Subject: Target aircraft for our gunnery ranges

We run live-firing ranges and need an unmanned propeller aircraft for gun crews to shoot at, steered by radio from the ground. We fly, recover and mend them ourselves, so the wing, tail, power unit and outer covers must come off with hand tools. We expect to take 1,200 a year. Many will be lost, so we want a mid-priced aircraft, not a refined one.

It should reach 370 km/h, fly for an hour at full power, and stand 4 g turns with a safety factor of 1.5. There is no runway. Our launcher lets go at 150 km/h and takes at most 175 kg. It holds a 20 mm cross pin that stands out at both sides of the body, and has an 11 mm pin of its own 1,296 mm behind that and 92 mm lower. A hoist lifts the aircraft on, while one man steadies the nose with up to 400 N.

It must come down by itself if signal or power is lost, and touch the ground at no more than 6.5 m/s. Our transmitter sends five tones and our ground sets give 28 V DC. The only fuel we keep is petrol. It works outdoors, in dust and showers.

Each wing tip needs a bright pod at least 1 m long and 240 mm across, so that crews can find the target. For open days we also want two inert finned dummies, at least half a metre long, hung at the body's sides by hand and never flown. Complete, it must stand in a bay 4.1 m long and 4.5 m wide.

The maker should have sheet-metal, machining, welding, woodworking and paint shops, and the usual suppliers of castings, forgings, mouldings, laminates, extrusions, rubber, heat treatment, plating and electronics.

**Design reasoning**

**What the flight asks for**

Dry, with pods and dummies, I estimate 130 kg. With 33 kg of fuel that makes 163 kg, the mass I size for. At 4 g the wing lifts 163 × 9.81 × 4 = 6.4 kN. The parachute gets a design load of 7 kN, upward or aft.

**Decisions**

1. **A two-stroke engine for an hour at full power.** I allow 54 kW. A battery for one hour would hold 54 kWh and weigh about 216 kg at 0.25 kWh/kg, more than the whole aircraft may. A four-stroke adds valve gear to adjust and an oil sump to spill on landing. I choose an air-cooled flat four of 81 mm bore and 79.4 mm stroke, 1.64 litres. Opposite pistons move outward together, so their forces largely cancel. It gives 126 N m at 4,100 rpm: 126 × 429 rad/s = 54 kW.

2. **A propeller without gears.** At 1,118 mm diameter the tip moves at √(240² + 103²) = 261 m/s at full speed, still below sound, so the crankshaft drives it directly. It is maple, held by six M8 bolts. Its steel hub sits on a 1 in 10 taper. The shaft nut draws it on at 250 N m so that friction carries the torque.

3. **The tank is the middle of the body.** A separate tank with 10 mm of air round it would lose about 14 per cent of the section, some 6 litres. Instead, 1 mm steel shells are both skin and tank: 0.071 m² × 0.63 m gives about 44 litres. The same welded piece carries engine, wing and launch pin. Its middle lies within 100 mm of the wing's quarter chord, which limits the change of balance as fuel burns. A baffle, closed low down but for the pick-up pipe's hole, slows the fuel that runs away from the pick-up in a dive.

4. **Riveted aluminium behind the tank.** Glass laminate would tie up several sets of moulds at about five aircraft a working day. Sheet 1 mm thick in 6061-T4 needs only simple tools, and the operator can patch it with blind rivets.

5. **A wing for a 150 km/h release.** The area is 3.48 × 0.46 = 1.60 m². At 163 kg and a lift coefficient of 1.2 it stalls at √(2 × 1,600 / (1.225 × 1.60 × 1.2)) = 37 m/s, or 133 km/h.

6. **Bending across the wing's centre.** Just outside the centre joint the moment at 4 g is about 2.24 kN m. The 2 mm spar channel, 64 mm high, would see about 570 MPa; 6061-T6 yields at 276. A 12 mm bar of 7075-T6 in both spars would bring this to about 295 MPa, or 440 with the 1.5 factor. So the bar is 42CrMo4 steel, 2.9 times as stiff. With the factor, the spar then sees 570 × 1.5 / (1 + 2.9 × 275 / 295) = about 230 MPa, before counting the skin or the relief from the wing's own weight. Where the spars part, the bar alone would see 2.6 kN m × 1.5 / 4,760 mm³ = about 820 MPa, so it is hardened and tempered to yield at 900. At the paired bolt holes 100 mm out, the bar alone would see 2.3 kN m × 1.5 / 3,270 mm³ = about 1,050 MPa. What spar and joiner take off it there must be worked out before release, or the holes moved nearer its mid-height. The bar weighs 7.7 kg and reaches 1,000 mm each side. If it ended at 720 mm, the bare spar would see 0.87 kN m × 1.5 there, or about 395 MPa; at the last bolt, 980 mm out, it sees 0.46 kN m × 1.5, or about 225 MPa. An 8 mm steel joiner ties the spars and carries the sling eyes. Four M8 bolts hold the wing.

7. **Steering with two servos.** A rudder would add a third servo and rod; banked turns don't need it. One 12 N m servo moves both ailerons. At full speed and full throw each aileron needs about 6,470 Pa × 0.057 m² × 0.095 m × 0.13 = 4.6 N m. Through the linkage, two need 9.1 × (30/50) × (22/17) = 7 N m. An equal servo drives the elevator. Its throw is set to 5 degrees for full speed, estimated at 3.7 g and 6 N m; the full 22 degrees is for slow flight.

8. **A parachute that needs power to stay in.** A latch that opens on command fails with the battery. This one holds only while powered. Loss of power or signal frees it and stops the engine; a torsion-bar hinge throws the lid open. The hinge runs along the side, so the open lid flies edge on. Eleven M3 screws hold the lid to it, so that it comes off with a screwdriver. Only 2.6 mm lie between lid and longeron, and nothing may stand out there for the canopy to catch on: the nuts are flat, 1.5 mm high and pressed into the lid, and a washer under each head keeps the screw's tip inside its nut. Two 3 mm steel anchors share 7 kN: 3.5 kN over eight rivets is 440 N each, and about 640 N on the worst when the pull is aft, 28 mm above their middle, against 1,730 N for the aluminium ones and about 1,400 N for the 1 mm sheet round them. A third bridle leg goes to the sling eyes in flight.

9. **Pods and dummies.** Each pod is two 3 mm ASA shells bonded to a plywood web and held by four M5 screws. The dummies are solid beech. They hang on the launch pin's threaded ends, so the body needs no extra fittings.

10. **Power and hoses.** The receiver (0.7 A), latch (0.4 A) and two servos (3 A each) take 7.1 A if the servos never rest. A 10 Ah battery then lasts over an hour. The engine's stop wire passes the tank in a conduit, and a fuel hose runs from the firewall to the carburettor. The wing's servo lead has a loop, so the wing lifts 200 mm before its plug is pulled. An earth wire bridges the engine's rubber mounts.

**Making 1,200 a year**

- Body skins: laser-cut blanks, stretched over punches. Wing and tail skins are creased and rolled. Their ribs and the body's frames are pressed; most ribs' flanges stop short of tight corners.
- Longerons, trays, spars and brackets: laser-cut and folded.
- Spar bar: laser-cut from plate and drilled, then hardened and tempered.
- Aileron and elevator shells: roll-formed, as their section is too narrow for the brake.
- Cylinders, 4,800 a year: pressure die-cast A380. Fins are 2.8 mm thick at the parting with 0.6 degrees of draft. The bore is plated with nickel and silicon carbide, so it needs no liner.
- Crankcase: gravity die-cast A356 round a sand core. Its stud bosses are much heavier than the 6 mm wall and need their own risers and chills.
- Crankshaft and rods: forged 16MnCr5, case-hardened and ground.
- Pods: vacuum-formed. Propeller: routed from a glued block.
- Bought: carburettor, magneto, bearings, servos, receiver, battery, latch, hinges, parachute and fasteners.

**Assembly and repair**

1. Weld and test the tank.
2. Rivet the rear body with its trays, receiver, latch and elevator servo, and screw on its rear deck; join it to the tank.
3. Fit relay board, battery, parachute, lid and the other decks.
4. Set on the tailplane and connect its rod, then add the fin and bolt both down with four M6 bolts.
5. Close the bearing carrier round the crankshaft and slide both into the warmed case. Fit rods, pistons and cylinders, and hang the engine in three rubber bushes.
6. Screw on the nose halves; fit the propeller.
7. Plug in the wing, bolt it from the sides, then add pods and dummies.

Repairs follow the same joints backwards.

**Check against the brief**

- Bay: met for size, 3.68 m long and 4.07 m wide; missed for standing, as it needs a cradle. Before release we must design and supply one that fits the bay and keeps the aircraft from tipping. Its saddles under the body's frames are still to be worked out, and so is what holds the aircraft level when someone leans on a wing tip.
- Launch mass, 175 kg: 163 kg estimated, even with dummies; to be weighed.
- 370 km/h: to be tested. The propeller should pull about 440 N there, which allows a drag area of only 440 / 6,470 = 0.068 m². Bare cylinders and pods make this the least certain target. Their drag must be summed before release, and the cylinders cowled if it is too high.
- One hour: to be tested. At 0.5 kg/kWh the engine burns 36 litres an hour, so 44 litres last about 73 minutes.
- 4 g with 1.5: to be tested under load. The elevator setting leaves little margin below 4 g, so its pull must be measured in flight and the throw cut if it goes over. With the factor, the spar sums give about 230 MPa beside the centre joint and 225 where the steel bar ends, against 276; the stress at the bar's paired holes is still to be worked out.
- Release at 150 km/h: to be tested; 133 km/h stall calculated.
- Launcher: met for fit, with a 20 mm pin and a 12 mm hole at the given spacing. Strength isn't shown: we need the launcher's acceleration from the buyer, to check pin and tank shell. Hoist: two sling eyes over the wing; balance on them to be tested.
- Landing: to be tested. The 11.6 m canopy gives √(2 × 1,600 / (1.225 × 0.75 × 106)) = 5.7 m/s fully fuelled.
- Recovery on lost signal or power: provided; to be tested.
- Five tones, 28 V and petrol: met, but two-stroke oil must be mixed into the petrol. Still to be asked: whether the ranges will stock it, and their transmitter's frequencies.
- Nose hold, 400 N: a webbing strap on four rivets in front and two at its buckle, at most 200 N each; to be tested.
- Pods: met, 1,168 by 276 mm. Dummies: met, 590 mm.
- Hand tools: met for wing, tail, engine, nose, decks and parachute lid.
- Dust and showers: missed. The lid stands 1.6 mm off the body and has a seal only at its front. Before release, rubber flaps on the lid must lap over the body behind and beside it, and cover the finger hole and the notch while leaving the bridle's leg free to run out. The 17 mm slot between tank and saddle deck is open too, and needs a cover strip. Two things are still to be worked out: how the flaps stay down at 370 km/h, and how they clear the body on the hinge's side, where whatever hangs from the lid below the pin swings inward. The latch must then be tested to let go, and the lid to open, with the flaps on.
- Price, and shop hours for 1,200 a year: not costed; both must be added up before release.

The model doesn't yet include the cradle, the lid's rubber flaps, the cover strip and the bridle's third leg.

Other weak spots: crankshaft vibration must be measured on the first engine, and the first crankcases X-rayed. The paired dowels in carrier and cylinders, and the dummies' fin slots, may need hand fitting.

design.py (build123d, millimetres) builds the pieces and their assembly, and ends with product, the parts list, where each made piece names the folder of its shop programs. Its other words: bodies: what moves as one, the first standing still; joins: how the copies of a body hold; joints: a tree, each at 0 in the pose drawn; stops: copies that meet at the end of a range; loops: pins that close a linkage; cables: drawn only; order: each copy with the way it comes from, and how far; show: about six seconds of the product at work; stands: false if it is held, hung or bolted down; yearly: how many are made in a year; spec: the ratings, loads, sizes and flows of such a product; drives: what moves each axis; balances: it walks, flies, swims or balances. Part 1 of 5:

FILE: design.py
"""X: span, to port; y: aft from the faceplate; z: up from the thrust line."""

import math
from functools import cache

from build123d import *


# The structure is sized for 163 kg at 4 g with a factor of 1.5, 126 N m of engine torque, and 7 kN from the parachute, upward or aft.
PORT, STARBOARD = SIDES = (1, -1)
THRUST_LINE = 418.22
SKIN = 1
HEAVY = 2  # spars and brackets
LUG = 3  # steel fittings
SEALANT = 0.05  # between riveted sheets
LAYER = SKIN + SEALANT
BEND, HEAVY_BEND = 1.5, 2.5  # inside radii on the brake
SLOT_RADIUS = 4  # corners of punched openings
PAN_RADIUS = 4  # outside radius of a rubber-pressed flange
RIVET_D, RIVET_HOLE, RIVET_ACCESS = 3.2, 3.3, 8
GRIPS = {"Rivet": 2.13, "Medium rivet": 3.12, "Long rivet": 4.12, "Anchor rivet": 5.12, "Shelf rivet": 6.12, "Buckle rivet": 8.22}
PK_CLEAR, PK_PILOT = 3.7, 2.7  # sheet-metal screws 3.5
CLEAR = {3: 3.4, 4: 4.5, 5: 5.5, 6: 6.6, 8: 9, 10: 11}
CLINCH_HOLE = {3: 4.25, 4: 5.4, 5: 6.4, 6: 8.7}

# Fuselage. Lower lines: y, half width, belly, chine. Upper lines: y, top, half width of the flat top, shoulder.
LOWER_LINES = [(455, 116, -196, -70), (830, 127, -216, -80), (1170, 131, -224, -80), (1490, 131, -232, -80), (2325, 120, -252, -80), (2965, 94, -224, -80), (3535, 34, -150, -95)]
NOSE_LINES = [(455, 130, 20, 12), (830, 110, 20, -5), (1170, 105, 20, -5), (1600, 105, 20, -5)]
DECK_LINES = [(1490, 116, 104, 88), (1780, 109, 100, 80), (2325, 96, 52, 28), (2965, 57, 16, -3), (3535, -17, 10, -34)]
KEEL_FLAT = 20  # half width of the flat belly
NOSE_Y, NOSE_SEAM, NOSE_SPLIT = 455, 830, -55
NOSE_HOLE_Y, NOSE_HOLE, NOSE_SIDE_HOLE = 578, (62, 70), (478, 80, 10)  # the small one, to port: place, angle, diameter
TANK_Y, TANK_SPLIT = (800, 1565), -40
FIREWALL_Y, BAFFLE_Y, TANK_WALL_Y, WALL_FLANGE = 835, 1271, 1465, 20  # the baffle stands under the wing's front lugs
FIREWALL_DOUBLER_Z = -130  # its lower edge
CONDUIT_AT, CONDUIT_D = (-100, -20), 16  # carries the stop wire and its earth through the tank
OUTLET_AT, PICKUP_D, PICKUP_WALL, PICKUP_END = (0, -192), 10, 1, (1440, -221)  # the pipe draws from the lowest corner, behind the baffle
PICKUP_KNEE, PICKUP_BEND = 890, 40
FILLER_Y, FILLER_D, FILLER_THREAD, FILLER_BORE, FILLER_H = 893, 36, 33, 28, 20
SIDE_BOSS_AT, SIDE_BOSS_D = (1290, -22), 40
LAUNCH_PIN_AT, LAUNCH_PIN_D, LAUNCH_PIN_HALF, LAUNCH_STUD = (1514, -185), 20, 176, 12
BODY_Y, DECK_LINE = (1490, 2965), -25
SADDLE_Y, LID_Y, COVER_Y, REAR_DECK_Y = (1582, 1772), (1782, 2320), (2328, 2636), (2637, 2965)
FRAME_Y, FRAME_FLANGE = {"front": 1800, "middle": 2368, "rear": 2658, "tail": 2988}, 43
LONGERON_Y, LONGERON_Z, LONGERON_LEG = {"front": (1570, 2322), "rear": (2328, 2938)}, (-48, -6), 14
SPLICE_Y, SPLICE_Z, SPLICE_ROWS = (1504, 1613), -31, ((1514, 1546), (1580, 1604))  # ties each longeron to the tank
KINK_Y, KINK_W, KINK_RIVET_Y = (2222, LOWER_LINES[4][0], 2428), 16, (2236, 2259, 2282, 2305, 2345, 2368, 2391, 2414)  # joins front and rear longeron
LONGERON_RIVET_Y = (*range(1622, KINK_Y[0], 36), *KINK_RIVET_Y, *range(2452, 2830, 36), 2890, 2924)
ANCHOR_Y, ANCHOR_EYE_Z, ANCHOR_EAR = (1824, 1960), 2, 18  # the parachute's bridle ends on these
STAY_Y, STAY_Z, STAY_W, STAY_RIVET_Y = (2800, 2842, 2879), -30, 18, (2857, 2871)  # from the elevator servo to the starboard longeron
TRAY_Y, TRAY_Z, TRAY_TOP, TRAY_LIP = {"battery": (1572, 1750), "radio": (2374, 2608)}, -80, -52, 30
SKID_Y, KEEL_Y, KEEL_H = (835, 1486), (1492, 2320), 26
SHOE_Y, SHOE_H = (2720, 2900), 62
LID_STANDOFF, LID_OPEN, LATCH_STROKE, LATCH_DROP, LATCH_LOCK_Y = 1.6, 110, 12, 26, 1746
LID_HINGE_Y, LID_PIN_AT, LID_LEAF, LID_ROW = (1820, 2216), (DECK_LINE + 2.5, 3.15), 21, -10  # along the starboard side, so that the open lid flies edge on; pin's height and stand-off
LID_NOTCH = (60, 1811)  # the port front corner clears the frame, and lets out the riser's forward leg
LID_GRIP = (1940, 24, 30, 22)  # finger hole in the port side: middle and size
LID_WASHER = (3.2, 7, 0.5)  # keeps the tips of the hinge's screws inside their nuts, clear of the canopy
CONE_Y, TAIL_Y, TAIL_NOTCH, POST_FLANGE = BODY_Y[1] + 0.5, 3535, (3318, -32), 22
SEAT_Y, SEAT_BOTTOM = (3326, 3508), -62
STRAP_W, STRAP_T, BUCKLE_Y, BUCKLE_T = 38, 2, 794, 5
STRAP_PLATE_Y = (NOSE_Y + 36, NOSE_Y + 84)  # clamps the webbing under the nose

# Wing. Aerofoil corners: share of the chord aft, share of the chord up, inside radius.
HALF_SPAN, ROOT_CHORD, TIP_CHORD, WING_Z = 1740, 550, 370, 136
STRAIGHT_Y, STRAIGHT_SHARE = 1265, 0.3  # this line of the chord has no sweep
AEROFOIL = [(1, -0.004, 0), (0.46, 0.08, 500), (0.16, 0.08, 250), (0.04, 0.046, 40), (-0.013, 0.008, 6), (0.045, -0.03, 40), (0.17, -0.042, 250), (0.42, -0.042, 600), (0.965, -0.003, 16)]
SPAR_Y, SPAR_FLANGE, SPAR_END, SPAR_BEND = 1275, 24, 1716, 5  # aft face of the web
REAR_SPAR_X, AILERON_SPAR_X = (4, 1110), (1110.5, SPAR_END)  # butted under the skin
RIB_X, NOSE_RIB_X, RIB_FLANGE = (120, 360, 600, 830, 1060, 1390), (120, 600, 1060, 1390), 20
RIB_OPEN, RIB_RELIEF, NOSE_RIB_CUT, TAIL_RIB_CUT = 7, 18, 12, 28  # flanges stop short of the corners
TIP_RIB_X = (1720, 1752)
CENTRE_STRAP, STRAP_SLOT, BELLY_NOTCH = 102, (1232, 26, 10), (104, 1270, 1562)
JOINER_T, JOINER_HALF, JOINER_BOLTS = 8, 114, ((28, 150), (100, 132), (100, 162))
DOUBLER_T, DOUBLER_HALF, DOUBLER_TIP = 12, 1000, (130, 162)
DOUBLER_BOLTS = ((215, 146), (320, 136), (320, 156), (500, 146), (660, 146), (800, 146), (980, 146))
SLING_EYE, SLING_HOLE = (15, 200), 14
WING_LUG_X, DRAG_T, WING_BOLT_Y, WING_BOLT_Z = 82, 4, (1296, 1506), 100  # lugs and drag ribs lie along the flight, face to face
WING_LUG_Y, WING_LUG_H, WING_EAR, REAR_LUG_SIZE = (1236, 1556), 12, 12, (46, 14)
POD_X, POD_Z, POD_R, POD_WALL = 1896, 134, 138, 3
POD_Y = (752, 1020, 1560, 1918)  # nose, start and end of the parallel part, tail
POD_PLATE_Y, POD_PLATE_ANGLE, POD_SCREW_Y = (1237, 1389), 27, (1251, 1375)

# Tail
TAILPLANE_Y, TAILPLANE_HALF, TAILPLANE_T, TAIL_HINGE_Y = 3322, 620, 24, 3537
TAILPLANE_RIB_X, TAIL_TIP = (50, 330), 635  # ribs
TAIL_BOLTS = ((30, 3392), (30, 3420))
FIN_Z, FIN_HALF = (0, 457), (19, 9)  # root and tip; half thickness there
FIN_NOSE_Y, FIN_TAIL_Y = (2945, 3396), (3600, 3546)
FIN_NOSE_ANGLE, FIN_TAIL_ANGLE = 15, 7
FIN_SPAR, FIN_RIB_Z, FIN_CLIP_Y = ((3422, 16), (3446, 330)), (80, 230), 3108
FIN_CORNER = (3538, 48)  # cut away over the elevator

# Control surfaces and their linkage
AILERON_X, AILERON_SPAN, AILERON_CHORD, AILERON_TRAVEL = 1432, 600, 95, 18
ELEVATOR_CHORD, ELEVATOR_TRAVEL, ELEVATOR_DROOP = 115, 22, 20
WEDGE, WEB_SLANT, LIP, HINGE_GAP = 12, 30, 14, 3
HINGE_LENGTH, HINGE_PITCH, HINGE_LEAF, HINGE_ROW, KNUCKLE = 490, 90, 21, 14, 4.6
AILERON_HINGE_SHIFT, ELEVATOR_HINGE_X = 45, 330
SURFACE_RIB_ROWS, AILERON_RIB_X, ELEVATOR_RIB_X = (63, 51), (-270, 0, 270), (-610, -330, -60, 60, 330, 610)  # rows from the trailing edge
SURFACE_RIB, SURFACE_RIB_FLANGE, HORN_RIB, HORN_RIB_ROWS = (73.5, 45), 16, (93.5, 45), (86, 70, 54)  # ends and rows from the trailing edge
HORN_X, HORN_H, LINK_LENGTH = AILERON_RIB_X[0], 17, 104
ELEVATOR_HORN, ELEVATOR_HORN_X = (44, -61), 6  # its eye, and its row of rivets
FAIRING_Y, FAIRING_H, FAIRING_HALF = (-140, 16), 29, 34
ROD_Z, BALL_W, ROD_D, ROD_BORE, ROD_END_NECK, ROD_END_THREAD = 152, 12, 12, 7, 17, 14
BELLCRANK_ARMS, BELLCRANK_T, BELLCRANK_BORE, SHELF_Z, SHELF_T = (22, 50), 8, 10, 136, 4
SERVO_SIZE, SERVO_SCREWS = (64, 96, 24), ((-22, 6), (22, 6), (-22, 70), (22, 70))
AILERON_SERVO_AT, AILERON_LEVER = (0, 1352, 113), (11, 30)
ELEVATOR_SERVO_AT, ELEVATOR_LEVER = (-39, 2770, -5), 50

# Equipment
BATTERY_SIZE, BATTERY_Y, BATTERY_STRAP_W = (150, 140, 150), 1662, 50
RECEIVER_SIZE, RECEIVER_Y, BOBBIN_H = (160, 90, 125), 2424, 12
BOARD_SIZE, BOARD_Y, BOARD_SCREWS, STANDOFF_H, BOARD_T = (140, 110), 2542, (64, 49), 8, 2.4
RELAY_BOX_H, SWITCH_Y = 42, (2292, 2222)  # ignition and master switch, in the starboard side
TERMINAL_X, TERMINAL_H = {"magneto": -52, "aileron": -33, "elevator": -3, "latch": 20, "socket": 33, "supply": 47}, 5  # along the board's aft edge
SOCKET_AT, WING_SOCKET_Y, SOCKET_HOLE = (2290, -65), 1512, 16

# Display dummies: solid wood, inert
DUMMY_LENGTH, DUMMY_R, DUMMY_STEM, DUMMY_TILT = 590, 50, 12, 9
DUMMY_WAIST, DUMMY_CONE, HANGER_Y, HANGER_DROP = 150, 460, 190, 72
DUMMY_SEAM, DUMMY_BUTTON, DUMMY_SLOT = (240, 2, 42), (24, 8), (2, 3)  # a groove: place, width, root radius; the nose's button: diameter, height; its slot: width, depth
DUMMY_FIN, DUMMY_FLAT = (70, 90, 1.5), 45  # chord, half span, thickness; flat for the hanger

# Engine: flat-four two-stroke, 1.64 litres
BORE, THROW, ROD_LENGTH = 81, 39.7, 140
CYLINDERS = [(PORT, 212, 1), (STARBOARD, 240, -1), (PORT, 342, -1), (STARBOARD, 370, 1)]  # side, y, side of the crank pin as drawn
CASE_NOSE_Y, CASE_END_Y, CASE_R, CHAMBER_R, CASE_FLANGE_R = 111, 436, 80.5, 74.5, 90
PAD_X, PAD_R, PAD_OPENING, STUD_CIRCLE, GASKET = 86, 64, (85, 14), 55, 0.5
DOWEL, DOWEL_DEPTH, PAD_DOWEL_AT, CARRIER_DOWEL_X, CARRIER_SLEEVE = (6, 12), 7, (50, 24), 35, (10.5, 14, 25)  # the sleeve's bore, outside and length; the lock bolt's washer shuts it in
CARRIER_Y, CARRIER_R, CARRIER_BORE, CARRIER_PLAY, CARRIER_SCREW_X = (262, 320), 65, 50, 0.2, 50
INLET_D, CARB_Z, CARB_SCREW_X = 42, 88, 36
INLET_PORT, VALVE_WINDOW = (28, 57, 42, 138), (27, 72, 152)  # radii, then angles: open from 110 degrees before top dead centre to 66 after
PULSE_Y, PULSE_THREAD = 356, 10  # the rear crank chamber's pulse works the carburettor's pump
NOSE_SEAL, NOSE_BEARING, CENTRE_BEARING, REAR_BEARING, REAR_SEAL = (35, 52, 7), (35, 50, 25), (40, 50, 57), (25, 52, 15), (25, 62, 7)  # bore, outside, width
NOSE_SHRINK, REAR_SHRINK, LEAD_IN = 0.05, 0.04, 0.8  # the end bearings and the carrier go into warmed seats; the bearings stay tight to 110 and 90 C, and circlips hold them beyond
NOSE_BEARING_Y, REAR_BEARING_Y, REAR_SEAL_Y, REAR_BEARING_SEAT = 122, 400, 424, REAR_BEARING[1] - REAR_SHRINK
CRANK_PIN, BIG_END, ROD_W, WEB_T, WEB_SIZE = 28, 36, 16, 14, (118, 50)
CRANK_FILLET, FILLET_LAND = 2, (17, 19)  # at both ends of each pin and journal; radii between which the fillet's land runs out into the collar
THRUST_COLLAR = (22, 0.6)  # radius, height: a rod runs between two, on lands that are ground with the pin
PIN_STOCK = 0.48  # pins and collars are coined to this after forging; the lands run out into the draft
ROD_BOLT, ROD_LUG, CAP_LUG, CAP_SEAT, SMALL_END, PISTON_PIN = 23.5, 16, 12, 0.8, 26, 20
SMALL_END_SEAT, PIN_SEAT = SMALL_END - 0.02, PISTON_PIN - 0.03  # N6 for the needle bearing; the pin is h5, and tight in the cold piston
FITTED_SHANK, ROD_BOLT_LENGTH = (6.5, 16), 28  # the bolts' ground shanks locate the cap
PISTON_D, PISTON_SKIRT, PISTON_CROWN, PISTON_DOME, RING_Z, RING = 80.85, 34.5, 38, 1.5, (24, 31), (2, 3.2)  # compression 8.5 to 1
SKIRT_TOP, LAND_D = (80.7, 20), 80.5  # the skirt tapers, and the lands are relieved for a crown at 300 C
RING_GAP, RING_PEG, RING_PEG_ANGLE = 2, (1.5, 6), 60  # pegs keep the rings' gaps between the ports
BARREL_R, FLANGE_T, FIN_R, FIN_PITCH, FIRST_FIN, FIN_COUNT = 45.5, 8, 64, 5.5, 34, 19
FIN_T, FIN_DRAFT = 2.8, 0.6  # at the parting
DOME_FINS, HEAD_FINS = (140.5, 149.5), 16  # wider apart for the die
BORE_DEPTH, CHAMBER_TOP, PLUG_SEAT, HEAD_TOP, EXHAUST = 135, 151, 164, 186, (FIRST_FIN + 6.5 * FIN_PITCH, 44, 19.5)  # the skirt covers the exhaust at top dead centre
TRANSFER, TRANSFER_RADII, TRANSFER_TOP, TRANSFER_WALL = [(-10, 46), (-42, 46), (-42, 15), (-23, 15)], [3, 12, 4, 3], 69, 3.5  # each aims away from the exhaust
BORE_LEAD_IN = (1.2, 4)
COVER_T, COVER_SCREW_R, MOUNT_R, MOUNT_ANGLES, BUSH_D, MAGNETO_SCREW_X = 12, 82, 108, (90, 225, 315), 22, 46
REBOUND_WASHER, MOUNT_WASHER = (13, 35, 6), (8.4, 30, 3)  # rubber and steel, ahead of each ear
MOUNT_Y, MOUNT_T, MOUNT_RING, MOUNT_TUBE, MOUNT_TUBE_R, MOUNT_BOLT_AT = (460, 815), 6, (58, 92), (30, 2), 75, 72

# Propeller, of about 1520 pitch. Blade: radius, chord, thickness, angle.
PROP_R, PROP_ANGLE, PROP_Y, PROP_BORE = 559, 48, (6, 96), 45
PROP_ROOT = [(0, 64, 48, 0, 7), (28, 59, 48, 0.04, 6.5), (56, 46, 47.5, 0.17, 5), (84, 34, 46, 0.36, 3.4), (114, 27, 44, 0.54, 2.5)]  # radius, half width, half depth, shear, fullness
PROP_BLADE = [(150, 106, 36, 50), (175, 104.5, 31.5, 48.5), (200, 103, 27, 47), (260, 96, 20, 42), (320, 88, 16, 37), (380, 80, 13, 32), (440, 71, 11, 29), (490, 59, 9, 26), (525, 44, 7, 25), (547, 28, 5.5, 24), (PROP_R, 9, 3, 24)]
BLADE_CAMBER = 0.25  # of the thickness: round in front and flat behind, the blades take 54 kW at 4100 rpm and 370 km/h
HUB_R, HUB_FLANGE_T, HUB_BORE, HUB_SEAT_Y, HUB_BOLT_R, FACEPLATE_HOLES = 61, 7, 28, (42, 109), 48, (42, 22)
HUB_TAPER = 1 / 10  # ISO/R 775; the shaft nut, at 250 N m, draws the hub on, so that friction carries the torque
SHAFT_THREAD, KEY = 20, (8, 7, 25, 60)  # key: width, height, length, y


LOW = (Align.CENTER, Align.CENTER, Align.MIN)
HIGH = (Align.CENTER, Align.CENTER, Align.MAX)
X, Y, Z = Vector(1, 0, 0), Vector(0, 1, 0), Vector(0, 0, 1)


def sin(degrees):
    return math.sin(math.radians(degrees))


def cos(degrees):
    return math.cos(math.radians(degrees))


def tan(degrees):
    return math.tan(math.radians(degrees))


def spread(first, last, count):
    return [first + (last - first) * k / (count - 1) for k in range(count)]


def between(rows, at):
    """The values of a table's row at a place between two of its rows."""
    a, b = next(((a, b) for a, b in zip(rows, rows[1:]) if at <= b[0]), rows[-2:])
    return [u + (v - u) * (at - a[0]) / (b[0] - a[0]) for u, v in zip(a[1:], b[1:])]


def spot(point, normal):
    """The place of a fastener: on the face that its head bears on, z out of that face."""
    return Plane(Vector(point), z_dir=Vector(normal)).location


def outward(place):
    return Plane(place).z_dir


def mirrored(places):
    flip = lambda v: Vector(-v.X, v.Y, v.Z)
    return [spot(flip(p.position), flip(outward(p))) for p in places]


def both_sides(places):
    return places + mirrored(places)


def across(y):
    """A plane across the aircraft: sketch x is x, sketch y is z, and its normal points forward."""
    return Plane.XZ.offset(-y)


def drill(places, d=RIVET_HOLE, depth=4.6, above=1.5):
    """Holes in the piece that is being built."""
    with Locations(*[p * Pos(0, 0, above) for p in places]):
        Cylinder(d / 2, depth + above, align=HIGH, mode=Mode.SUBTRACT)


def block(x, y, z, mode=Mode.ADD):
    """A box between limits, in the piece that is being built."""
    with Locations((min(x), min(y), min(z))):
        Box(abs(x[1] - x[0]), abs(y[1] - y[0]), abs(z[1] - z[0]), align=Align.MIN, mode=mode)


def rod(start, way, d, length, mode=Mode.ADD):
    """A round bar from a point, in the piece that is being built."""
    with Locations(spot(start, way)):
        Cylinder(d / 2, length, align=LOW, mode=mode)


def outline(plane, corners, radii=0):
    """A polygon with rounded corners."""
    radii = radii if isinstance(radii, (list, tuple)) else [radii] * len(corners)
    points, edges, ends = [Vector(*c) for c in corners], [], []
    for k, (p, r) in enumerate(zip(points, radii)):
        a, b = (points[k - 1] - p).normalized(), (points[(k + 1) % len(points)] - p).normalized()
        half = a.get_angle(b) / 2
        ends.append((p + a * (r / tan(half)), p + (a + b).normalized() * (r / sin(half) - r), p + b * (r / tan(half))) if r else (p, p, p))
    for k, r in enumerate(radii):
        edges += [Edge.make_line(ends[k - 1][2], ends[k][0])] + ([Edge.make_three_point_arc(*ends[k])] if r else [])
    return plane.location * Face(Wire(edges))


def rectangle(u, v, width, height):
    return [(u + s * width / 2, v + t * height / 2) for s, t in ((-1, -1), (1, -1), (1, 1), (-1, 1))]


def inset_corners(corners, by):
    """A convex polygon with each side moved inward."""
    points = [Vector(*c) for c in corners]
    middle, moved = sum(points, Vector()) / len(points), []
    for k, p in enumerate(points):
        sides = [(q - p).cross(Z).normalized() for q in (points[k - 1], points[(k + 1) % len(points)])]
        a, b = [n if n.dot(middle - p) > 0 else -n for n in sides]
        moved.append(tuple(p + (a + b) * (by / (1 + a.dot(b))))[:2])
    return moved


def turned(profile, axis=Axis.Z):
    """A half section of (radius, place along the axis) points, revolved in the piece that is being built."""
    if axis == Axis.Z:
        revolve(outline(Plane.XZ, profile), Axis.Z)
    else:
        revolve(outline(Plane.XY, profile), Axis.Y)


def folded(near, far, radii, t):
    """Sheet folded along the lines from the near corners to the far ones. The corners lie on the outside of the sharpest bend; radii are inside radii."""
    near, far = [Vector(p) for p in near], [Vector(p) for p in far]
    radii = radii if isinstance(radii, (list, tuple)) else [radii] * (len(near) - 2)
    normals = [(b - a).cross(c - a).normalized() for a, b, c in zip(near, near[1:], far)]
    k = min(range(len(radii)), key=lambda k: round(normals[k].dot(normals[k + 1]), 6))
    if (near[k + 2] - near[k + 1]).dot(normals[k]) > 0:
        normals = [-n for n in normals]
    faces, last = [], (near[0], far[0])
    for k, r in enumerate(radii, 1):
        a, b, run = normals[k - 1], normals[k], far[k] - near[k]
        r = r + t if (near[k + 1] - near[k]).dot(a) < 0 else -r
        centre = near[k] - (a + b) * (r / (1 + a.dot(b)))
        arc = [centre + n * r for n in (a, (a + b).normalized(), b)]
        faces += [Face(Wire.make_polygon([*last, arc[0] + run, arc[0]])), Face.extrude(Edge.make_three_point_arc(*arc), run)]
        last = (arc[2], arc[2] + run)
    faces.append(Face(Wire.make_polygon([*last, far[-1], near[-1]])))
    shell = Shell(faces)
    first = min(shell.faces(), key=lambda f: (f.center() - faces[0].center()).length)
    return Solid.thicken(shell, -t if first.normal_at().dot(normals[0]) > 0 else t)


def channel(corners, run, radii, t):
    """A folded strip of one section."""
    return folded(corners, [Vector(p) + Vector(run) for p in corners], radii, t)


def pan(plane, corners, radii, depth, inset=0):
    """The outside of a rubber-pressed rib, or with inset its inside: web on the plane, flange along its normal."""
    with BuildPart() as form:
        extrude(outline(plane.offset(inset), inset_corners(corners, inset), [r - inset for r in radii]), depth, dir=plane.z_dir)
        fillet(form.faces().sort_by(Axis(plane.origin, plane.z_dir))[0].edges(), PAN_RADIUS - inset)
    return form.part


def rib_shell(form, cut_back=None):
    """A rib's web and flange, in the piece that is being built. Cut back at nose and tail, it has no tight corners to draw."""
    add(pan(*form))
    add(pan(*form, SKIN), mode=Mode.SUBTRACT)
    if cut_back:
        ys = [form[0].from_local_coords(corner).Y for corner in form[1]]
        block((-HALF_SPAN, HALF_SPAN), (min(ys) + cut_back, max(ys) - RIB_OPEN), (-100, FIN_Z[1]), Mode.INTERSECT)


# The fuselage's lines


def station(y, lines, inset=0):
    (half, belly, chine), (top, flat, shoulder) = between(LOWER_LINES, y), between(lines, y)
    return half - inset, top - inset, belly + inset, flat, shoulder, chine


def section(y, half, top, belly, flat, shoulder, chine):
    """Flat top, sides and belly, joined by quarter ellipses."""
    edges = []
    for s in SIDES:
        p = lambda x, z: Vector(s * x, y, z)
        way = [(p(flat, top), p(half, top), p(half, shoulder)), (p(half, shoulder), p(half, chine)), (p(half, chine), p(half, belly), p(KEEL_FLAT, belly))]
        way = [(p(-flat, top), p(flat, top)), *way] if s > 0 else [(p(-KEEL_FLAT, belly), p(KEEL_FLAT, belly)), *[w[::-1] for w in way[::-1]]]
        edges += [Edge.make_line(*w) if len(w) == 2 else Edge.make_bezier(*w, weights=[1, math.sqrt(0.5), 1]) for w in way]
    return Wire(edges)


def stations_within(y0, y1, lines):
    return [y0, *sorted({r[0] for r in LOWER_LINES + lines if min(y0, y1) < r[0] < max(y0, y1)}, reverse=y1 < y0), y1]


def hull(y0, y1, lines, inset=0):
    return Solid.make_loft([section(y, *station(y, lines, inset)) for y in stations_within(y0, y1, lines)], ruled=True)


def hull_skin(span, lines, inset, x=(-200, 200), z=(-300, 200)):
    """One sheet of the fuselage between two stations, in the piece that is being built."""
    add(hull(*span, lines, inset))
    add(hull(*span, lines, inset + SKIN), mode=Mode.SUBTRACT)
    block(x, (span[0] - 1, span[1] + 1), z, Mode.INTERSECT)


def former(y, flange, lines, inset, inside=0):
    """The outside of a frame, or with inside its hollow: web at y, flange (forward if negative) against the skin."""
    way, r = math.copysign(1, flange), PAN_RADIUS - inside
    root = y + way * PAN_RADIUS
    wires = [section(root - way * r * cos(a), *station(root, lines, inset + inside + r * (1 - sin(a)))) for a in (0, 30, 60)]
    return Solid.make_loft(wires + [section(at, *station(at, lines, inset + inside)) for at in stations_within(root, y + flange + way * inside, lines)], ruled=True)


def former_shell(form):
    add(former(*form))
    add(former(*form, SKIN), mode=Mode.SUBTRACT)


def on_hull(y, angle, lines, inset=0):
    """A place on the port side's curves: angle 0 at the flat top, 90 at the side, 180 at the belly."""

    def point(y, a):
        half, top, belly, flat, shoulder, chine = station(y, lines, inset)
        if angle <= 90:
            return Vector(flat + (half - flat) * sin(a), y, shoulder + (top - shoulder) * cos(a))
        return Vector(KEEL_FLAT + (half - KEEL_FLAT) * sin(a), y, chine + (chine - belly) * cos(a))

    return spot(point(y, angle), (point(y, angle + 0.1) - point(y, angle - 0.1)).cross(point(y + 0.1, angle) - point(y - 0.1, angle)))


def on_side(y, z, inset=0):
    a, b = (Vector(between(LOWER_LINES, at)[0] - inset, at, z) for at in (y, y + 0.1))
    return spot(a, (b - a).cross(Z))


def on_belly(x, y, inset=0):
    a, b = (Vector(x, at, between(LOWER_LINES, at)[1] + inset) for at in (y, y + 0.1))
    return spot(a, (b - a).cross(X))


def on_top(x, y, lines=DECK_LINES, inset=0):
    a, b = (Vector(x, at, between(lines, at)[0] - inset) for at in (y, y + 0.1))
    return spot(a, X.cross(b - a))


def side_axes(span, z, inset, side=PORT):
    """Axes in the middle of a flat length of the side: x along it, y up, z outward."""
    middle = on_side(sum(span) / 2, z, inset)
    normal = outward(middle)
    normal, at = Vector(side * normal.X, normal.Y, 0), Vector(side * middle.position.X, middle.position.Y, z)
    return Plane(at, Z.cross(normal), normal).location


def local(axes, places):
    return [axes.inverse() * p for p in places]


def within(y, span):
    return span[0] < y < span[-1]


# The wing's lines, port side


def chord(x):
    return ROOT_CHORD + (TIP_CHORD - ROOT_CHORD) * x / HALF_SPAN


def aerofoil(x):
    """Corners (y, z) from the trailing edge over the top and back along the underside."""
    return [(STRAIGHT_Y + (u - STRAIGHT_SHARE) * chord(x), WING_Z + v * chord(x)) for u, v, _ in AEROFOIL]


def wing_z(x, y, upper):
    corners = aerofoil(x)
    order = range(4, -1, -1) if upper else range(4, 9)
    points, radii = [corners[k] for k in order], [AEROFOIL[k][2] + SKIN for k in order]
    for a, p, b, r in zip(points, points[1:], points[2:], radii[1:]):
        u, v = (Vector(*a) - Vector(*p)).normalized(), (Vector(*b) - Vector(*p)).normalized()
        half = u.get_angle(v) / 2
        if p[0] + u.X * r / tan(half) < y < p[0] + v.X * r / tan(half):
            centre = Vector(*p) + (u + v).normalized() * (r / sin(half))
            return centre.Y + math.sqrt(r * r - (y - centre.X) ** 2) * (1 if upper else -1)
    return between(points, y)[0]


def on_wing(x, y, upper=True, lift=0):
    p = lambda x, y: Vector(x, y, wing_z(x, y, upper))
    normal = (p(x + 1, y) - p(x, y)).cross(p(x, y + 0.1) - p(x, y - 0.1)).normalized() * (1 if upper else -1)
    return spot(p(x, y) + normal * lift, normal)


def aileron_axes(side):
    """x along the hinge pin, y aft along the upper skin, which lies one leaf below z = 0."""
    edge = lambda x: Vector(side * x, *aerofoil(x)[0])
    along = (edge(HALF_SPAN) - edge(0)).normalized() * side
    up = along.cross(edge(0) - Vector(0, *aerofoil(0)[1])).normalized()
    start = edge(0) - up.cross(along) * AILERON_CHORD + up * SKIN
    return Plane(start + along * ((side * AILERON_X - start.X) / along.X), along, up).location


AILERON = {s: aileron_axes(s) for s in SIDES}
TAIL_HINGE = Pos(0, TAIL_HINGE_Y, TAILPLANE_T / 2 + SKIN)
ELEVATOR = TAIL_HINGE * Rot(-WEDGE / 2 - ELEVATOR_DROOP, 0, 0)


def point_of(axes, *local):
    return (axes * Pos(*local)).position


def span_at(x):
    """The place along the port hinge line that lies x from the centre."""
    return (x - AILERON_X) / Plane(AILERON[PORT]).x_dir.X


def rear_spar_y(x):
    return point_of(AILERON[PORT], span_at(x), 0, 0).Y - HINGE_GAP


def fin_half(z):
    return between(list(zip(FIN_Z, FIN_HALF)), z)[0]


def fin_corners(z):
    """Corners (x, y) of the port half of the fin's section, from the nose to the trailing edge."""
    nose, tail = between(list(zip(FIN_Z, FIN_NOSE_Y, FIN_TAIL_Y)), z)
    half, lip = fin_half(z), SKIN + SEALANT / 2
    return [(0, nose), (half, nose + half / tan(FIN_NOSE_ANGLE)), (half, tail - LIP - (half - lip) / tan(FIN_TAIL_ANGLE)), (lip, tail - LIP), (lip, tail)]


def on_fin(y, z, lift=0):
    return spot((fin_half(z), y, z), (FIN_Z[1] - FIN_Z[0], 0, FIN_HALF[0] - FIN_HALF[1])) * Pos(0, 0, lift)


def fin_spar_y(z):
    return between([p[::-1] for p in FIN_SPAR], z)[0]


# Seams: the places of rivets and screws. Each piece is drilled from the seams that pass through it.

UPPER_ANGLES, LOWER_ANGLES = (18, 45, 72), (104, 122, 140)
FRONT_FRAME, MIDDLE_FRAME, REAR_FRAME, TAIL_FRAME = FRAME_Y.values()
SKIN_ROW, DECK_ROW, TRAY_ROW = -37, -16, -63


def ring(y, angles, lines=DECK_LINES):
    return both_sides([on_hull(y, a, lines) for a in angles])


def row(ys, z):
    return both_sides([on_side(y, z) for y in ys])


def pitched(span, count, end=14):
    return spread(span[0] + end, span[1] - end, count)


NOSE_SCREWS = ring(NOSE_SEAM - 15, (10, 26, 42, 58, 74, 96, 110, 124, 138, 152), NOSE_LINES) + row([NOSE_SEAM - 15], -22)
NOSE_STRIP_Y = (NOSE_Y + 6, TANK_Y[0] - 8)
NOSE_SIDE_SCREWS, NOSE_LOWER_SEAM = (row(pitched(NOSE_STRIP_Y, count), NOSE_SPLIT + dz) for count, dz in ((5, 8), (9, -8)))
STRAP_SEAM = [on_top(x, y, NOSE_LINES) for x in (-10, 10) for y in pitched(STRAP_PLATE_Y, 2, 11)]
BUCKLE_SEAM = [on_top(x, BUCKLE_Y, NOSE_LINES, -STRAP_T - 0.2) * Pos(0, 0, BUCKLE_T) for x in (-9, 9)]
MOUNT_BOLT_POINTS = [(s * MOUNT_BOLT_AT, t * MOUNT_BOLT_AT) for s in SIDES for t in SIDES]
SPLICE_TANK_SEAM, SPLICE_LONGERON_SEAM = (row(spread(*ys, 3), SPLICE_Z) for ys in SPLICE_ROWS)
STAY_SEAM = row(STAY_RIVET_Y, STAY_Z)
TANK_SEAM = ring(BODY_Y[0] + 12, (100, 112, 152)) + row([BODY_Y[0] + 12], -62) + ring(TANK_Y[1] - 12, (100, 116, 152)) + row([TANK_Y[1] - 12], -62)
LONGERON_SEAMS = {name: row([y for y in LONGERON_RIVET_Y if within(y, span)], SKIN_ROW) for name, span in LONGERON_Y.items()}
ANCHOR_SEAM = both_sides([on_side(y, DECK_ROW, LAYER) for y in LONGERON_RIVET_Y if within(y, ANCHOR_Y)])
FRAME_SEAMS = {name: ring(y - 33, LOWER_ANGLES) + row([y - 33], TRAY_ROW) for name, y in FRAME_Y.items()}
TRAY_SEAMS = {name: row(pitched(span, 5, 20), TRAY_ROW) for name, span in TRAY_Y.items()}
KEEL_SEAM = [on_belly(0, y, -HEAVY - SEALANT) for y in (1600, 1700, 1860, 2000, 2140, 2280)]
SHOE_SEAM = [on_belly(x, y, -HEAVY - SEALANT) for x in (-8, 8) for y in pitched(SHOE_Y, 3, 18)]
SADDLE_SCREWS = row(pitched(SADDLE_Y, 3, 26), DECK_ROW) + [on_top(x, FRONT_FRAME - 36) for x in (-70, 70)]
COVER_SCREWS = row(pitched(COVER_Y, 3, 50), DECK_ROW) + ring(REAR_FRAME - 32, (45,))
REAR_DECK_SCREWS = ring(REAR_FRAME - 12, UPPER_ANGLES) + ring(TAIL_FRAME - 33, UPPER_ANGLES)
REAR_DECK_SIDE_SCREWS = row(spread(REAR_FRAME + 20, LONGERON_Y["rear"][1] - 14, 4), DECK_ROW)
CONE_SEAM = ring(TAIL_FRAME - 13, UPPER_ANGLES + LOWER_ANGLES) + row([TAIL_FRAME - 13], -22) + row([TAIL_FRAME - 13], TRAY_ROW)
POST_SEAM = row([TAIL_Y - 13], -48) + row([TAIL_Y - 13], -85) + ring(TAIL_Y - 13, (112,))
SEAT_SEAM = row(pitched(SEAT_Y, 4), -48)
CLIP_SEAM = [on_top(x, FIN_CLIP_Y + dy, inset=-LAYER) for x in (-7, 7) for dy in (-14, 14)]
CONE_STRAPS = {"Belly strap": (on_belly, (TAIL_FRAME + 7, TAIL_Y - POST_FLANGE - 5), 36, 15), "Spine strap": (on_top, (FIN_CLIP_Y + 37, TAIL_NOTCH[0] - 3), 24, 5)}  # span, width, rivets a side
CONE_STRAP_SEAMS = {name: [on(s * w / 4, y) for s in SIDES for y in pitched(span, count, 10)] for name, (on, span, w, count) in CONE_STRAPS.items()}
LID_TOP = -LID_STANDOFF - SKIN
LID_HINGE = side_axes(LID_HINGE_Y, LID_PIN_AT[0], -LID_PIN_AT[1], STARBOARD)
LID_HINGE_ROW = [y for y in LONGERON_RIVET_Y if within(y, LID_HINGE_Y)]
LID_HINGE_SEAM = mirrored([on_side(y, LID_ROW, LID_TOP - LAYER) for y in LID_HINGE_ROW])
LID_LEAF_SEAM = mirrored([on_side(y, SKIN_ROW, -SKIN) for y in LID_HINGE_ROW])
CATCH_SEAM = both_sides([on_top(x, FRONT_FRAME + dy, inset=LID_TOP) for x, dy in ((15, 15), (7, 28))])
LATCH_AT = Vector(0, FRONT_FRAME - SKIN, between(DECK_LINES, FRONT_FRAME)[0] - LATCH_DROP)
LATCH_SCREWS = [spot(LATCH_AT + (x, SKIN, 0), Y) for x in (-28, 28)]
SERVO_BRACKET_SEAM = [spot((ELEVATOR_SERVO_AT[0] - 18, REAR_FRAME + SEALANT + HEAVY, ELEVATOR_SERVO_AT[2] + dz), Y) for dz in (-24, 0, 24)]


def rib_rivets(x, ys):
    return [on_wing(x + RIB_FLANGE / 2, y, upper) for y in ys for upper in (True, False)]


def rib_row(x, count, upper):
    return [on_wing(x + RIB_FLANGE / 2, y, upper) for y in spread(SPAR_Y + 22, rear_spar_y(x + RIB_FLANGE) - 42, count)]


RIB_SEAMS = {x: rib_row(x, 7 if x < AILERON_X / 2 else 5, True) + rib_row(x, 3, False) for x in RIB_X}
NOSE_RIB_SEAMS = {x: rib_rivets(x, (STRAIGHT_Y - 0.18 * chord(x), SPAR_Y - SPAR_FLANGE - 16)) for x in NOSE_RIB_X}
RIB_FOOT_SEAMS = {x: [spot((x + RIB_FLANGE / 2, SPAR_Y - HEAVY, WING_Z + 0.019 * chord(x) + dz), -Y) for dz in (-9, 9)] for x in RIB_X}
TIP_SEAM = rib_rivets(TIP_RIB_X[0], (1200, 1265, 1330, 1395))
SPAR_SEAM = [on_wing(x, SPAR_Y - 15, upper) for upper, count in ((True, 53), (False, 27)) for x in spread(130, SPAR_END - 16, count)]
STRAP_WING_SEAM = [on_wing(x, SPAR_Y - 15, upper, LAYER) for x in (20, 86) for upper in (True, False)]
STRAP_NOSE_SEAM = [on_wing(CENTRE_STRAP - 12, y, upper, LAYER) for upper, ys in ((True, range(1120, 1240, 28)), (False, (1150, 1200))) for y in ys]
SKIN_TOP = -SKIN  # the upper skin, in a hinge's axes
HINGE_HOLES = [(k - 2.5) * HINGE_PITCH for k in range(6)]
REAR_SPAR_SEAM = [AILERON[PORT] * Pos(span_at(x), -HINGE_ROW - 2, SKIN_TOP) for x in spread(30, 1080, 22)] + [on_wing(x, rear_spar_y(x) - 14, False) for x in spread(135, 1690, 11)]
WING_HINGE_SEAM = [AILERON[PORT] * Pos(AILERON_HINGE_SHIFT + x, -HINGE_ROW, 0) for x in HINGE_HOLES]
TRAILING_SEAM = [AILERON[PORT] * Pos(span_at(x), AILERON_CHORD - 7, SKIN_TOP) for x in spread(30, 1105, 10)]
FAIRING_HOLES = [Pos(dx, y, SKIN_TOP + LAYER) for dx in (-FAIRING_HALF - 7, FAIRING_HALF + 7) for y in (-88, -44)]
FAIRING_SCREWS = [AILERON[PORT] * Pos(HORN_X, 0, 0) * p for p in FAIRING_HOLES]
REAR_WEB = AILERON[PORT] * Pos(span_at(WING_LUG_X), -HINGE_GAP, -11)
REAR_WEB = Plane(REAR_WEB.position, Vector(*tuple(Plane(REAR_WEB).x_dir)[:2], 0), Z).location  # upright, on the rear spar's web
DRAG_X = WING_LUG_X - DRAG_T / 2
REAR_LUG = on_wing(DRAG_X, rear_spar_y(DRAG_X) - 11, False, -LAYER)  # under the rear spar's lower flange, z down
REAR_LUG = Plane(REAR_LUG.position, Plane(REAR_WEB).y_dir.cross(-outward(REAR_LUG)), outward(REAR_LUG)).location
REAR_LUG_HOLES = [Pos(s * 16, 0, 0) for s in SIDES]
REAR_LUG_SEAM = [REAR_LUG * p for p in REAR_LUG_HOLES]
POD_PLATE_X = TIP_RIB_X[1] + SEALANT
POD_PLATE_SEAM = [spot((POD_PLATE_X + HEAVY, y, POD_Z + dz), X) for y in pitched(POD_PLATE_Y, 3, 22) for dz in (0, 16)]

# The aileron linkage, port side
HORN_EYE = point_of(AILERON[PORT], HORN_X, 0, HORN_H)
LINK_EYE = Vector(*tuple(point_of(AILERON[PORT], HORN_X, -LINK_LENGTH, 0))[:2], ROD_Z)
BELLCRANK_AT = LINK_EYE - (BELLCRANK_ARMS[0], 0, BALL_W / 2)
ROD_EYE = BELLCRANK_AT + (0, -BELLCRANK_ARMS[1], BALL_W / 2)
LEVER_EYE = Vector(AILERON_LEVER[0], AILERON_SERVO_AT[1] - AILERON_LEVER[1], ROD_Z)
SHELF_SEAM = [spot((BELLCRANK_AT.X + dx, SPAR_Y - HEAVY, z), -Y) for dx in (-16, 16) for z in (148, 156)]
JOINER_SPOTS, DOUBLER_SPOTS = (both_sides([spot((x, SPAR_Y - HEAVY, z), -Y) for x, z in bolts]) for bolts in (JOINER_BOLTS, DOUBLER_BOLTS))
DOUBLER_ACCESS = both_sides([p for x in RIB_X if x < DOUBLER_HALF for p in RIB_FOOT_SEAMS[x]])


def underside(chord_length):
    """Axes on a control surface's underside, z into it."""
    return Pos(0, chord_length - LIP, SKIN_TOP - SKIN - LAYER) * Rot(WEDGE, 0, 0)


def rib_feet(chord_length, xs, ys=(-53, -39), under=0):
    return [Pos(x - SURFACE_RIB_FLANGE, 0, 0) * underside(chord_length) * spot((0, y, -under), -Z) for x in xs for y in ys]


def surface_seams(chord_length, hinge_xs, plain_xs, rib_xs, edge_xs):
    """In a control surface's axes: rivets of the hinge, of the nose without hinge, of the ribs, of the trailing edge, and of the ribs' feet."""
    return ([Pos(x, HINGE_ROW, 0) for x in hinge_xs], [Pos(x, HINGE_ROW, SKIN_TOP) for x in plain_xs], [Pos(x, chord_length - y, SKIN_TOP) for x in rib_xs for y in SURFACE_RIB_ROWS],
            [Pos(x, chord_length - LIP / 2, SKIN_TOP) for x in edge_xs], rib_feet(chord_length, rib_xs))


AILERON_SEAMS = surface_seams(AILERON_CHORD, [AILERON_HINGE_SHIFT + x for x in HINGE_HOLES], [HORN_X], AILERON_RIB_X, spread(-285, 285, 11))
ELEVATOR_HINGE_HOLES = [s * ELEVATOR_HINGE_X + x for s in SIDES for x in HINGE_HOLES]
ELEVATOR_SEAMS = surface_seams(ELEVATOR_CHORD, ELEVATOR_HINGE_HOLES, (-615, -30, 30, 615), ELEVATOR_RIB_X, spread(-620, 620, 21))
ELEVATOR_BELLY, HORN_RIB_X = underside(ELEVATOR_CHORD), ELEVATOR_HORN_X + SURFACE_RIB_FLANGE
ELEVATOR_HORN_SEAM = rib_feet(ELEVATOR_CHORD, [HORN_RIB_X], (-72, -56, -40), HEAVY + SEALANT)
HORN_RIB_SEAM = [Pos(HORN_RIB_X, ELEVATOR_CHORD - y, SKIN_TOP) for y in HORN_RIB_ROWS]

AILERON_HORN_ROWS = (HINGE_ROW, *[AILERON_CHORD - y for y in SURFACE_RIB_ROWS])  # one rivet through the spar, two through a rib
ELEVATOR_EYE = point_of(ELEVATOR, 0, *ELEVATOR_HORN)
ELEVATOR_LEVER_ANGLE = 32  # forward of plumb, with the elevator down
ELEVATOR_LEVER_EYE = Vector(0, ELEVATOR_SERVO_AT[1] - ELEVATOR_LEVER * sin(ELEVATOR_LEVER_ANGLE), ELEVATOR_SERVO_AT[2] - ELEVATOR_LEVER * cos(ELEVATOR_LEVER_ANGLE))


def tailplane_rivets(x):
    return [spot((x, y, s * TAILPLANE_T / 2), Z * s) for y in (3385, 3440, 3495) for s in SIDES]


TAILPLANE_RIB_SEAM = both_sides([p for x in (*[x + RIB_FLANGE / 2 for x in TAILPLANE_RIB_X], TAILPLANE_HALF - RIB_FLANGE / 2) for p in tailplane_rivets(x)])
TAIL_HINGE_SEAM = [TAIL_HINGE * Pos(x, -HINGE_ROW, 0) for x in ELEVATOR_HINGE_HOLES]
TAILPLANE_SPAR_SEAM = [spot((x, TAIL_HINGE_Y - HINGE_ROW, -TAILPLANE_T / 2), -Z) for x in spread(-600, 600, 8)]
TAIL_BOLT_SPOTS = both_sides([Pos(x, y, TAILPLANE_T / 2 + HEAVY) for x, y in TAIL_BOLTS])
FIN_SPAR_SEAM = both_sides([on_fin(fin_spar_y(z) - 9, z) for z in spread(110, 315, 4)])
FIN_BRACKET_SEAM = both_sides([on_fin(fin_spar_y(z) - 9, z, HEAVY + SEALANT) for z in (28, 44)])
FIN_RIB_SEAMS = {z: both_sides([on_fin(y, z + RIB_FLANGE - 5) for y in spread(fin_corners(z + RIB_FLANGE)[1][1] + 24, fin_spar_y(z) - 36, 3)]) for z in FIN_RIB_Z}
FIN_CAP_SEAM = both_sides([on_fin(3446, FIN_Z[1] - 5)])
FIN_EDGE_SEAM = [spot((SKIN + SEALANT / 2, fin_corners(z)[4][1] - LIP / 2, z), X) for z in spread(70, 440, 6)]
FIN_CLIP_SCREWS = both_sides([on_fin(FIN_CLIP_Y, between(DECK_LINES, FIN_CLIP_Y)[0] + 15)])
POD_NUT_HOLE, POD_NUT_H = 7.1, 1  # a rivet nut's flange, between pod and plate
POD_NUT_SPOTS = [spot((-POD_R * cos(POD_PLATE_ANGLE), y, s * POD_R * sin(POD_PLATE_ANGLE)), (-cos(POD_PLATE_ANGLE), 0, s * sin(POD_PLATE_ANGLE))) for s in SIDES for y in POD_SCREW_Y]
POD_SCREWS = [Pos(POD_X, 0, POD_Z) * p * Pos(0, 0, POD_NUT_H + HEAVY) for p in POD_NUT_SPOTS]
TRAY_FLOOR = TRAY_Z + SKIN
BATTERY_SCREWS = [Pos(s * (BATTERY_SIZE[0] / 2 + 14), BATTERY_Y, TRAY_FLOOR + SKIN) for s in SIDES]
BOBBIN_SPOTS = [Pos(s * (RECEIVER_SIZE[0] / 2 - 14), RECEIVER_Y + t * (RECEIVER_SIZE[1] / 2 - 14), TRAY_FLOOR) for s in SIDES for t in SIDES]
STANDOFF_SPOTS = [Pos(s * BOARD_SCREWS[0], BOARD_Y + t * BOARD_SCREWS[1], TRAY_Z) for s in SIDES for t in SIDES]
RELAY_BOX_SCREWS = [Pos(s * (BOARD_SIZE[0] / 2 + 12), BOARD_Y + dy, TRAY_FLOOR + SKIN) for s in SIDES for dy in (-35, 35)]


# Fuselage


def make_upper_nose():
    with BuildPart() as fairing:
        hull_skin((NOSE_Y, NOSE_SEAM), NOSE_LINES, 0, z=(NOSE_SPLIT, 200))
        extrude(nose_hole(), 60, dir=Z, mode=Mode.SUBTRACT)
        drill([on_hull(*NOSE_SIDE_HOLE[:2], NOSE_LINES)], NOSE_SIDE_HOLE[2])
        drill(STRAP_SEAM)
        drill(BUCKLE_SEAM, depth=10)
        drill(NOSE_SCREWS + NOSE_SIDE_SCREWS, PK_CLEAR)
    return fairing.part


def nose_hole_corners():
    w, l = NOSE_HOLE
    return [(-w / 2, NOSE_HOLE_Y - l / 2), (w / 2, NOSE_HOLE_Y - l / 2), (w / 2, NOSE_HOLE_Y + l / 2), (-w / 2, NOSE_HOLE_Y + l / 2)], [8, 8, 28, 28]


def nose_hole():
    return outline(Plane.XY.offset(90), *nose_hole_corners())


def make_lower_nose():
    with BuildPart() as fairing:
        hull_skin((NOSE_Y, NOSE_SEAM), NOSE_LINES, 0, z=(-300, NOSE_SPLIT))
        drill(NOSE_LOWER_SEAM)
        drill(NOSE_SCREWS, PK_CLEAR)
    return fairing.part


def make_nose_strip():
    with BuildPart() as strip:  # butt strap of the two nose halves
        with BuildSketch():
            RectangleRounded(NOSE_STRIP_Y[1] - NOSE_STRIP_Y[0], 30, 3)
        extrude(amount=-SKIN)
        for seam, d in ((NOSE_SIDE_SCREWS, PK_PILOT), (NOSE_LOWER_SEAM, RIVET_HOLE)):
            drill(local(side_axes(NOSE_STRIP_Y, NOSE_SPLIT, LAYER), seam), d)
    return strip.part


SIDE_BOSS = mirrored([on_side(*SIDE_BOSS_AT, LAYER)])[0]
FILLER = on_top(0, FILLER_Y, NOSE_LINES, LAYER)
WING_SOCKET = on_top(0, WING_SOCKET_Y, NOSE_LINES, LAYER)  # in the skirt behind the tank, under the wing
SIDE_BOSS_SPIGOT = 20


def make_upper_tank_shell():
    with BuildPart() as shell:
        hull_skin(TANK_Y, NOSE_LINES, LAYER, z=(TANK_SPLIT, 200))
        drill(NOSE_SCREWS, PK_PILOT)
        drill(SPLICE_TANK_SEAM)
        drill([FILLER], FILLER_THREAD - 0.8)
        drill([SIDE_BOSS], SIDE_BOSS_SPIGOT + 0.2)
        drill([WING_SOCKET], SOCKET_HOLE + 0.2)
    return shell.part


def make_lower_tank_shell():
    with BuildPart() as shell:
        hull_skin(TANK_Y, NOSE_LINES, LAYER, z=(-300, TANK_SPLIT))
        drill(NOSE_SCREWS, PK_PILOT)
        drill(TANK_SEAM)
        rod((-200, *LAUNCH_PIN_AT), X, LAUNCH_PIN_D + 0.2, 400, Mode.SUBTRACT)
    return shell.part


WALL_FORMS = {y: (y, WALL_FLANGE, NOSE_LINES, 2 * LAYER) for y in (FIREWALL_Y, BAFFLE_Y, TANK_WALL_Y)}


def web_holes(y, holes):
    """Round holes (x, z, d) through a frame's web, in the piece that is being built."""
    for x, z, d in holes:
        rod((x, y - 2, z), Y, d, 4, Mode.SUBTRACT)


def make_firewall():
    with BuildPart() as wall:
        former_shell(WALL_FORMS[FIREWALL_Y])
        web_holes(FIREWALL_Y, [(*CONDUIT_AT, CONDUIT_D + 0.2), (*OUTLET_AT, PICKUP_D + 0.2)])
    return wall.part


def make_baffle():
    with BuildPart() as wall:
        former_shell(WALL_FORMS[BAFFLE_Y])
        web_holes(BAFFLE_Y, [(*CONDUIT_AT, CONDUIT_D + 2), (0, 72, 40), (0, -20, 80), (0, -208, 20)])
    return wall.part


def make_tank_wall():
    with BuildPart() as wall:
        former_shell(WALL_FORMS[TANK_WALL_Y])
        web_holes(TANK_WALL_Y, [(*CONDUIT_AT, CONDUIT_D + 0.2)])
    return wall.part


CONDUIT_LENGTH = TANK_WALL_Y - FIREWALL_Y + 20


def make_conduit():
    with BuildPart() as tube:
        with BuildSketch():
            Circle(CONDUIT_D / 2)
            Circle(CONDUIT_D / 2 - 1, mode=Mode.SUBTRACT)
        extrude(amount=CONDUIT_LENGTH)
    return tube.part


PICKUP_PATH = [Vector(OUTLET_AT[0], y, z) for y, z in ((FIREWALL_Y, OUTLET_AT[1]), (PICKUP_KNEE, OUTLET_AT[1]), PICKUP_END)]


def make_pickup_pipe():
    with BuildPart() as pipe:
        with BuildLine() as path:
            FilletPolyline(*PICKUP_PATH, radius=PICKUP_BEND)
        with BuildSketch(Plane(PICKUP_PATH[0], z_dir=Y)):
            Circle(PICKUP_D / 2)
            Circle(PICKUP_D / 2 - PICKUP_WALL, mode=Mode.SUBTRACT)
        sweep(path=path.wire())
    return pipe.part


FILLER_PROFILE = [(FILLER_THREAD / 2 - 0.5, -2), (FILLER_THREAD / 2 - 0.5, 0), (FILLER_D / 2, 0), (FILLER_D / 2, 3), (FILLER_THREAD / 2 - 1.2, 3), (FILLER_THREAD / 2 - 1.2, 7), (FILLER_THREAD / 2, 7), (FILLER_THREAD / 2, FILLER_H)]


def make_filler_neck():
    with BuildPart() as neck:
        turned([(FILLER_BORE / 2, -2), *FILLER_PROFILE, (FILLER_BORE / 2, FILLER_H)])
    return neck.part


CAP_SKIRT, CAP_FLATS, CAP_RELIEF = 11, 46, FILLER_THREAD / 2 + 0.3
CAP_PROFILE = [(19, -CAP_SKIRT), (19, -3), (25, -3), (25, 2), (21, 4)]


def cap_hexagon():
    return outline(Plane.XY, [(CAP_FLATS / 2 / cos(30) * cos(a), CAP_FLATS / 2 / cos(30) * sin(a)) for a in range(0, 360, 60)])


def make_filler_cap():
    with BuildPart() as cap:
        turned([(1, 0), (CAP_RELIEF, 0), (CAP_RELIEF, -3), (FILLER_THREAD / 2, -3), (FILLER_THREAD / 2, -CAP_SKIRT), *CAP_PROFILE, (1, CAP_PROFILE[-1][1])])  # vented
        extrude(cap_hexagon(), 20, both=True, mode=Mode.INTERSECT)
    return cap.part


SIDE_BOSS_PROFILE = [(SIDE_BOSS_SPIGOT / 2, -SKIN), (SIDE_BOSS_SPIGOT / 2, 0), (SIDE_BOSS_D / 2 - 3, 0), (SIDE_BOSS_D / 2 - 3, 3), (SIDE_BOSS_D / 2 - 5, 5)]


def make_side_boss():
    with BuildPart() as boss:  # blanks a spare port
        turned([(0, -SKIN), *SIDE_BOSS_PROFILE, (0, 5)])
    return boss.part


BOSS_D, BOSS_H, BOSS_THREAD, OUTLET_THREAD = 20, 20, 8, 10


def make_firewall_doubler():
    with BuildPart() as plate:  # leads the engine's loads into the tank's shell
        extrude(Face(section(FIREWALL_Y, *station(FIREWALL_Y - MOUNT_T / 2, NOSE_LINES, 2 * LAYER + 0.15))), MOUNT_T, dir=-Y)
        block((-200, 200), (0, FIREWALL_Y + 1), (-300, FIREWALL_DOUBLER_Z), Mode.SUBTRACT)
        for x, z, d in [(0, 5, 70), (*CONDUIT_AT, CONDUIT_D + 10), *[(*p, BOSS_D + 0.3) for p in MOUNT_BOLT_POINTS]]:
            rod((x, FIREWALL_Y, z), -Y, d, MOUNT_T, Mode.SUBTRACT)
    return plate.part


def make_mount_boss():
    with BuildPart() as boss:
        Cylinder(BOSS_D / 2, BOSS_H, align=LOW)
        Hole(BOSS_THREAD / 2)
    return boss.part


def make_outlet_boss():
    with BuildPart() as boss:
        Cylinder(BOSS_D / 2, BOSS_H, align=LOW)
        Hole(OUTLET_THREAD / 2)
    return boss.part


LAUNCH_STUD_LENGTH, STUD_RELIEF = 20, (9.6, 3)


def make_launch_pin():
    with BuildPart() as pin:  # the launcher's carriage bears on it close to the skin
        Cylinder(LAUNCH_PIN_D / 2, 2 * LAUNCH_PIN_HALF)
        Cylinder(LAUNCH_STUD / 2, 2 * (LAUNCH_PIN_HALF + LAUNCH_STUD_LENGTH))
        for s in SIDES:
            with Locations(spot((0, 0, s * LAUNCH_PIN_HALF), Z * s)):
                Cylinder(LAUNCH_STUD / 2, STUD_RELIEF[1], align=LOW, mode=Mode.SUBTRACT)
                Cylinder(STUD_RELIEF[0] / 2, STUD_RELIEF[1], align=LOW)
    return pin.part


def tank_shoulder(x, y):
    """The height of the tank's outside."""
    half, top, _, flat, shoulder, _ = station(y, NOSE_LINES, LAYER)
    return shoulder + (top - shoulder) * math.sqrt(1 - ((x - flat) / (half - flat)) ** 2)


def ear_corners(y, foot, way):
    """Corners and radii of an ear round a wing bolt, from a foot at that height, upward or downward."""
    tip = WING_BOLT_Z + way * WING_EAR
    return [((y - 24, foot), 6), ((y - 8, tip), 10), ((y + 8, tip), 10), ((y + 24, foot), 6)]


def make_wing_lug():
    seat = [(y, tank_shoulder(WING_LUG_X, y) + 0.1) for y in stations_within(*WING_LUG_Y, NOSE_LINES)]
    top = seat[0][1] + WING_LUG_H
    corners = [(p, 0) for p in seat[::-1]] + [((WING_LUG_Y[0] + 20, top), 10), *[c for y in WING_BOLT_Y for c in ear_corners(y, top, 1)], ((WING_LUG_Y[1] - 14, top), 10)]
    with BuildPart() as lug:  # a rail with two ears, welded along the tank's shoulder over the baffle and the rear wall
        extrude(outline(Plane.YZ, *zip(*corners)), DRAG_T / 2, both=True)
        for y in WING_BOLT_Y:
            rod((-DRAG_T, y, WING_BOLT_Z), X, CLEAR[8], 2 * DRAG_T, Mode.SUBTRACT)
    return lug.part


def belly_channel(span, inset, depth):
    """A channel under the flat belly, flanges down, its ends sloped, in the piece that is being built."""
    a, b = (on_belly(0, y, inset).position for y in span)
    down = outward(on_belly(0, span[0], inset)) * depth
    add(channel([a - X * KEEL_FLAT + down, a - X * KEEL_FLAT, a + X * KEEL_FLAT, a + X * KEEL_FLAT + down], b - a, HEAVY_BEND, HEAVY))
    for end, way in ((a, 1), (b, -1)):
        extrude(outline(Plane.YZ, [(end.Y - 3 * way, end.Z - 12), (end.Y + way * depth, end.Z - depth - 4), (end.Y - 3 * way, end.Z - depth - 4)]), 30, both=True, mode=Mode.SUBTRACT)


def make_skid():
    with BuildPart() as skid:
        belly_channel(SKID_Y, LAYER - 0.15, KEEL_H)
    return skid.part
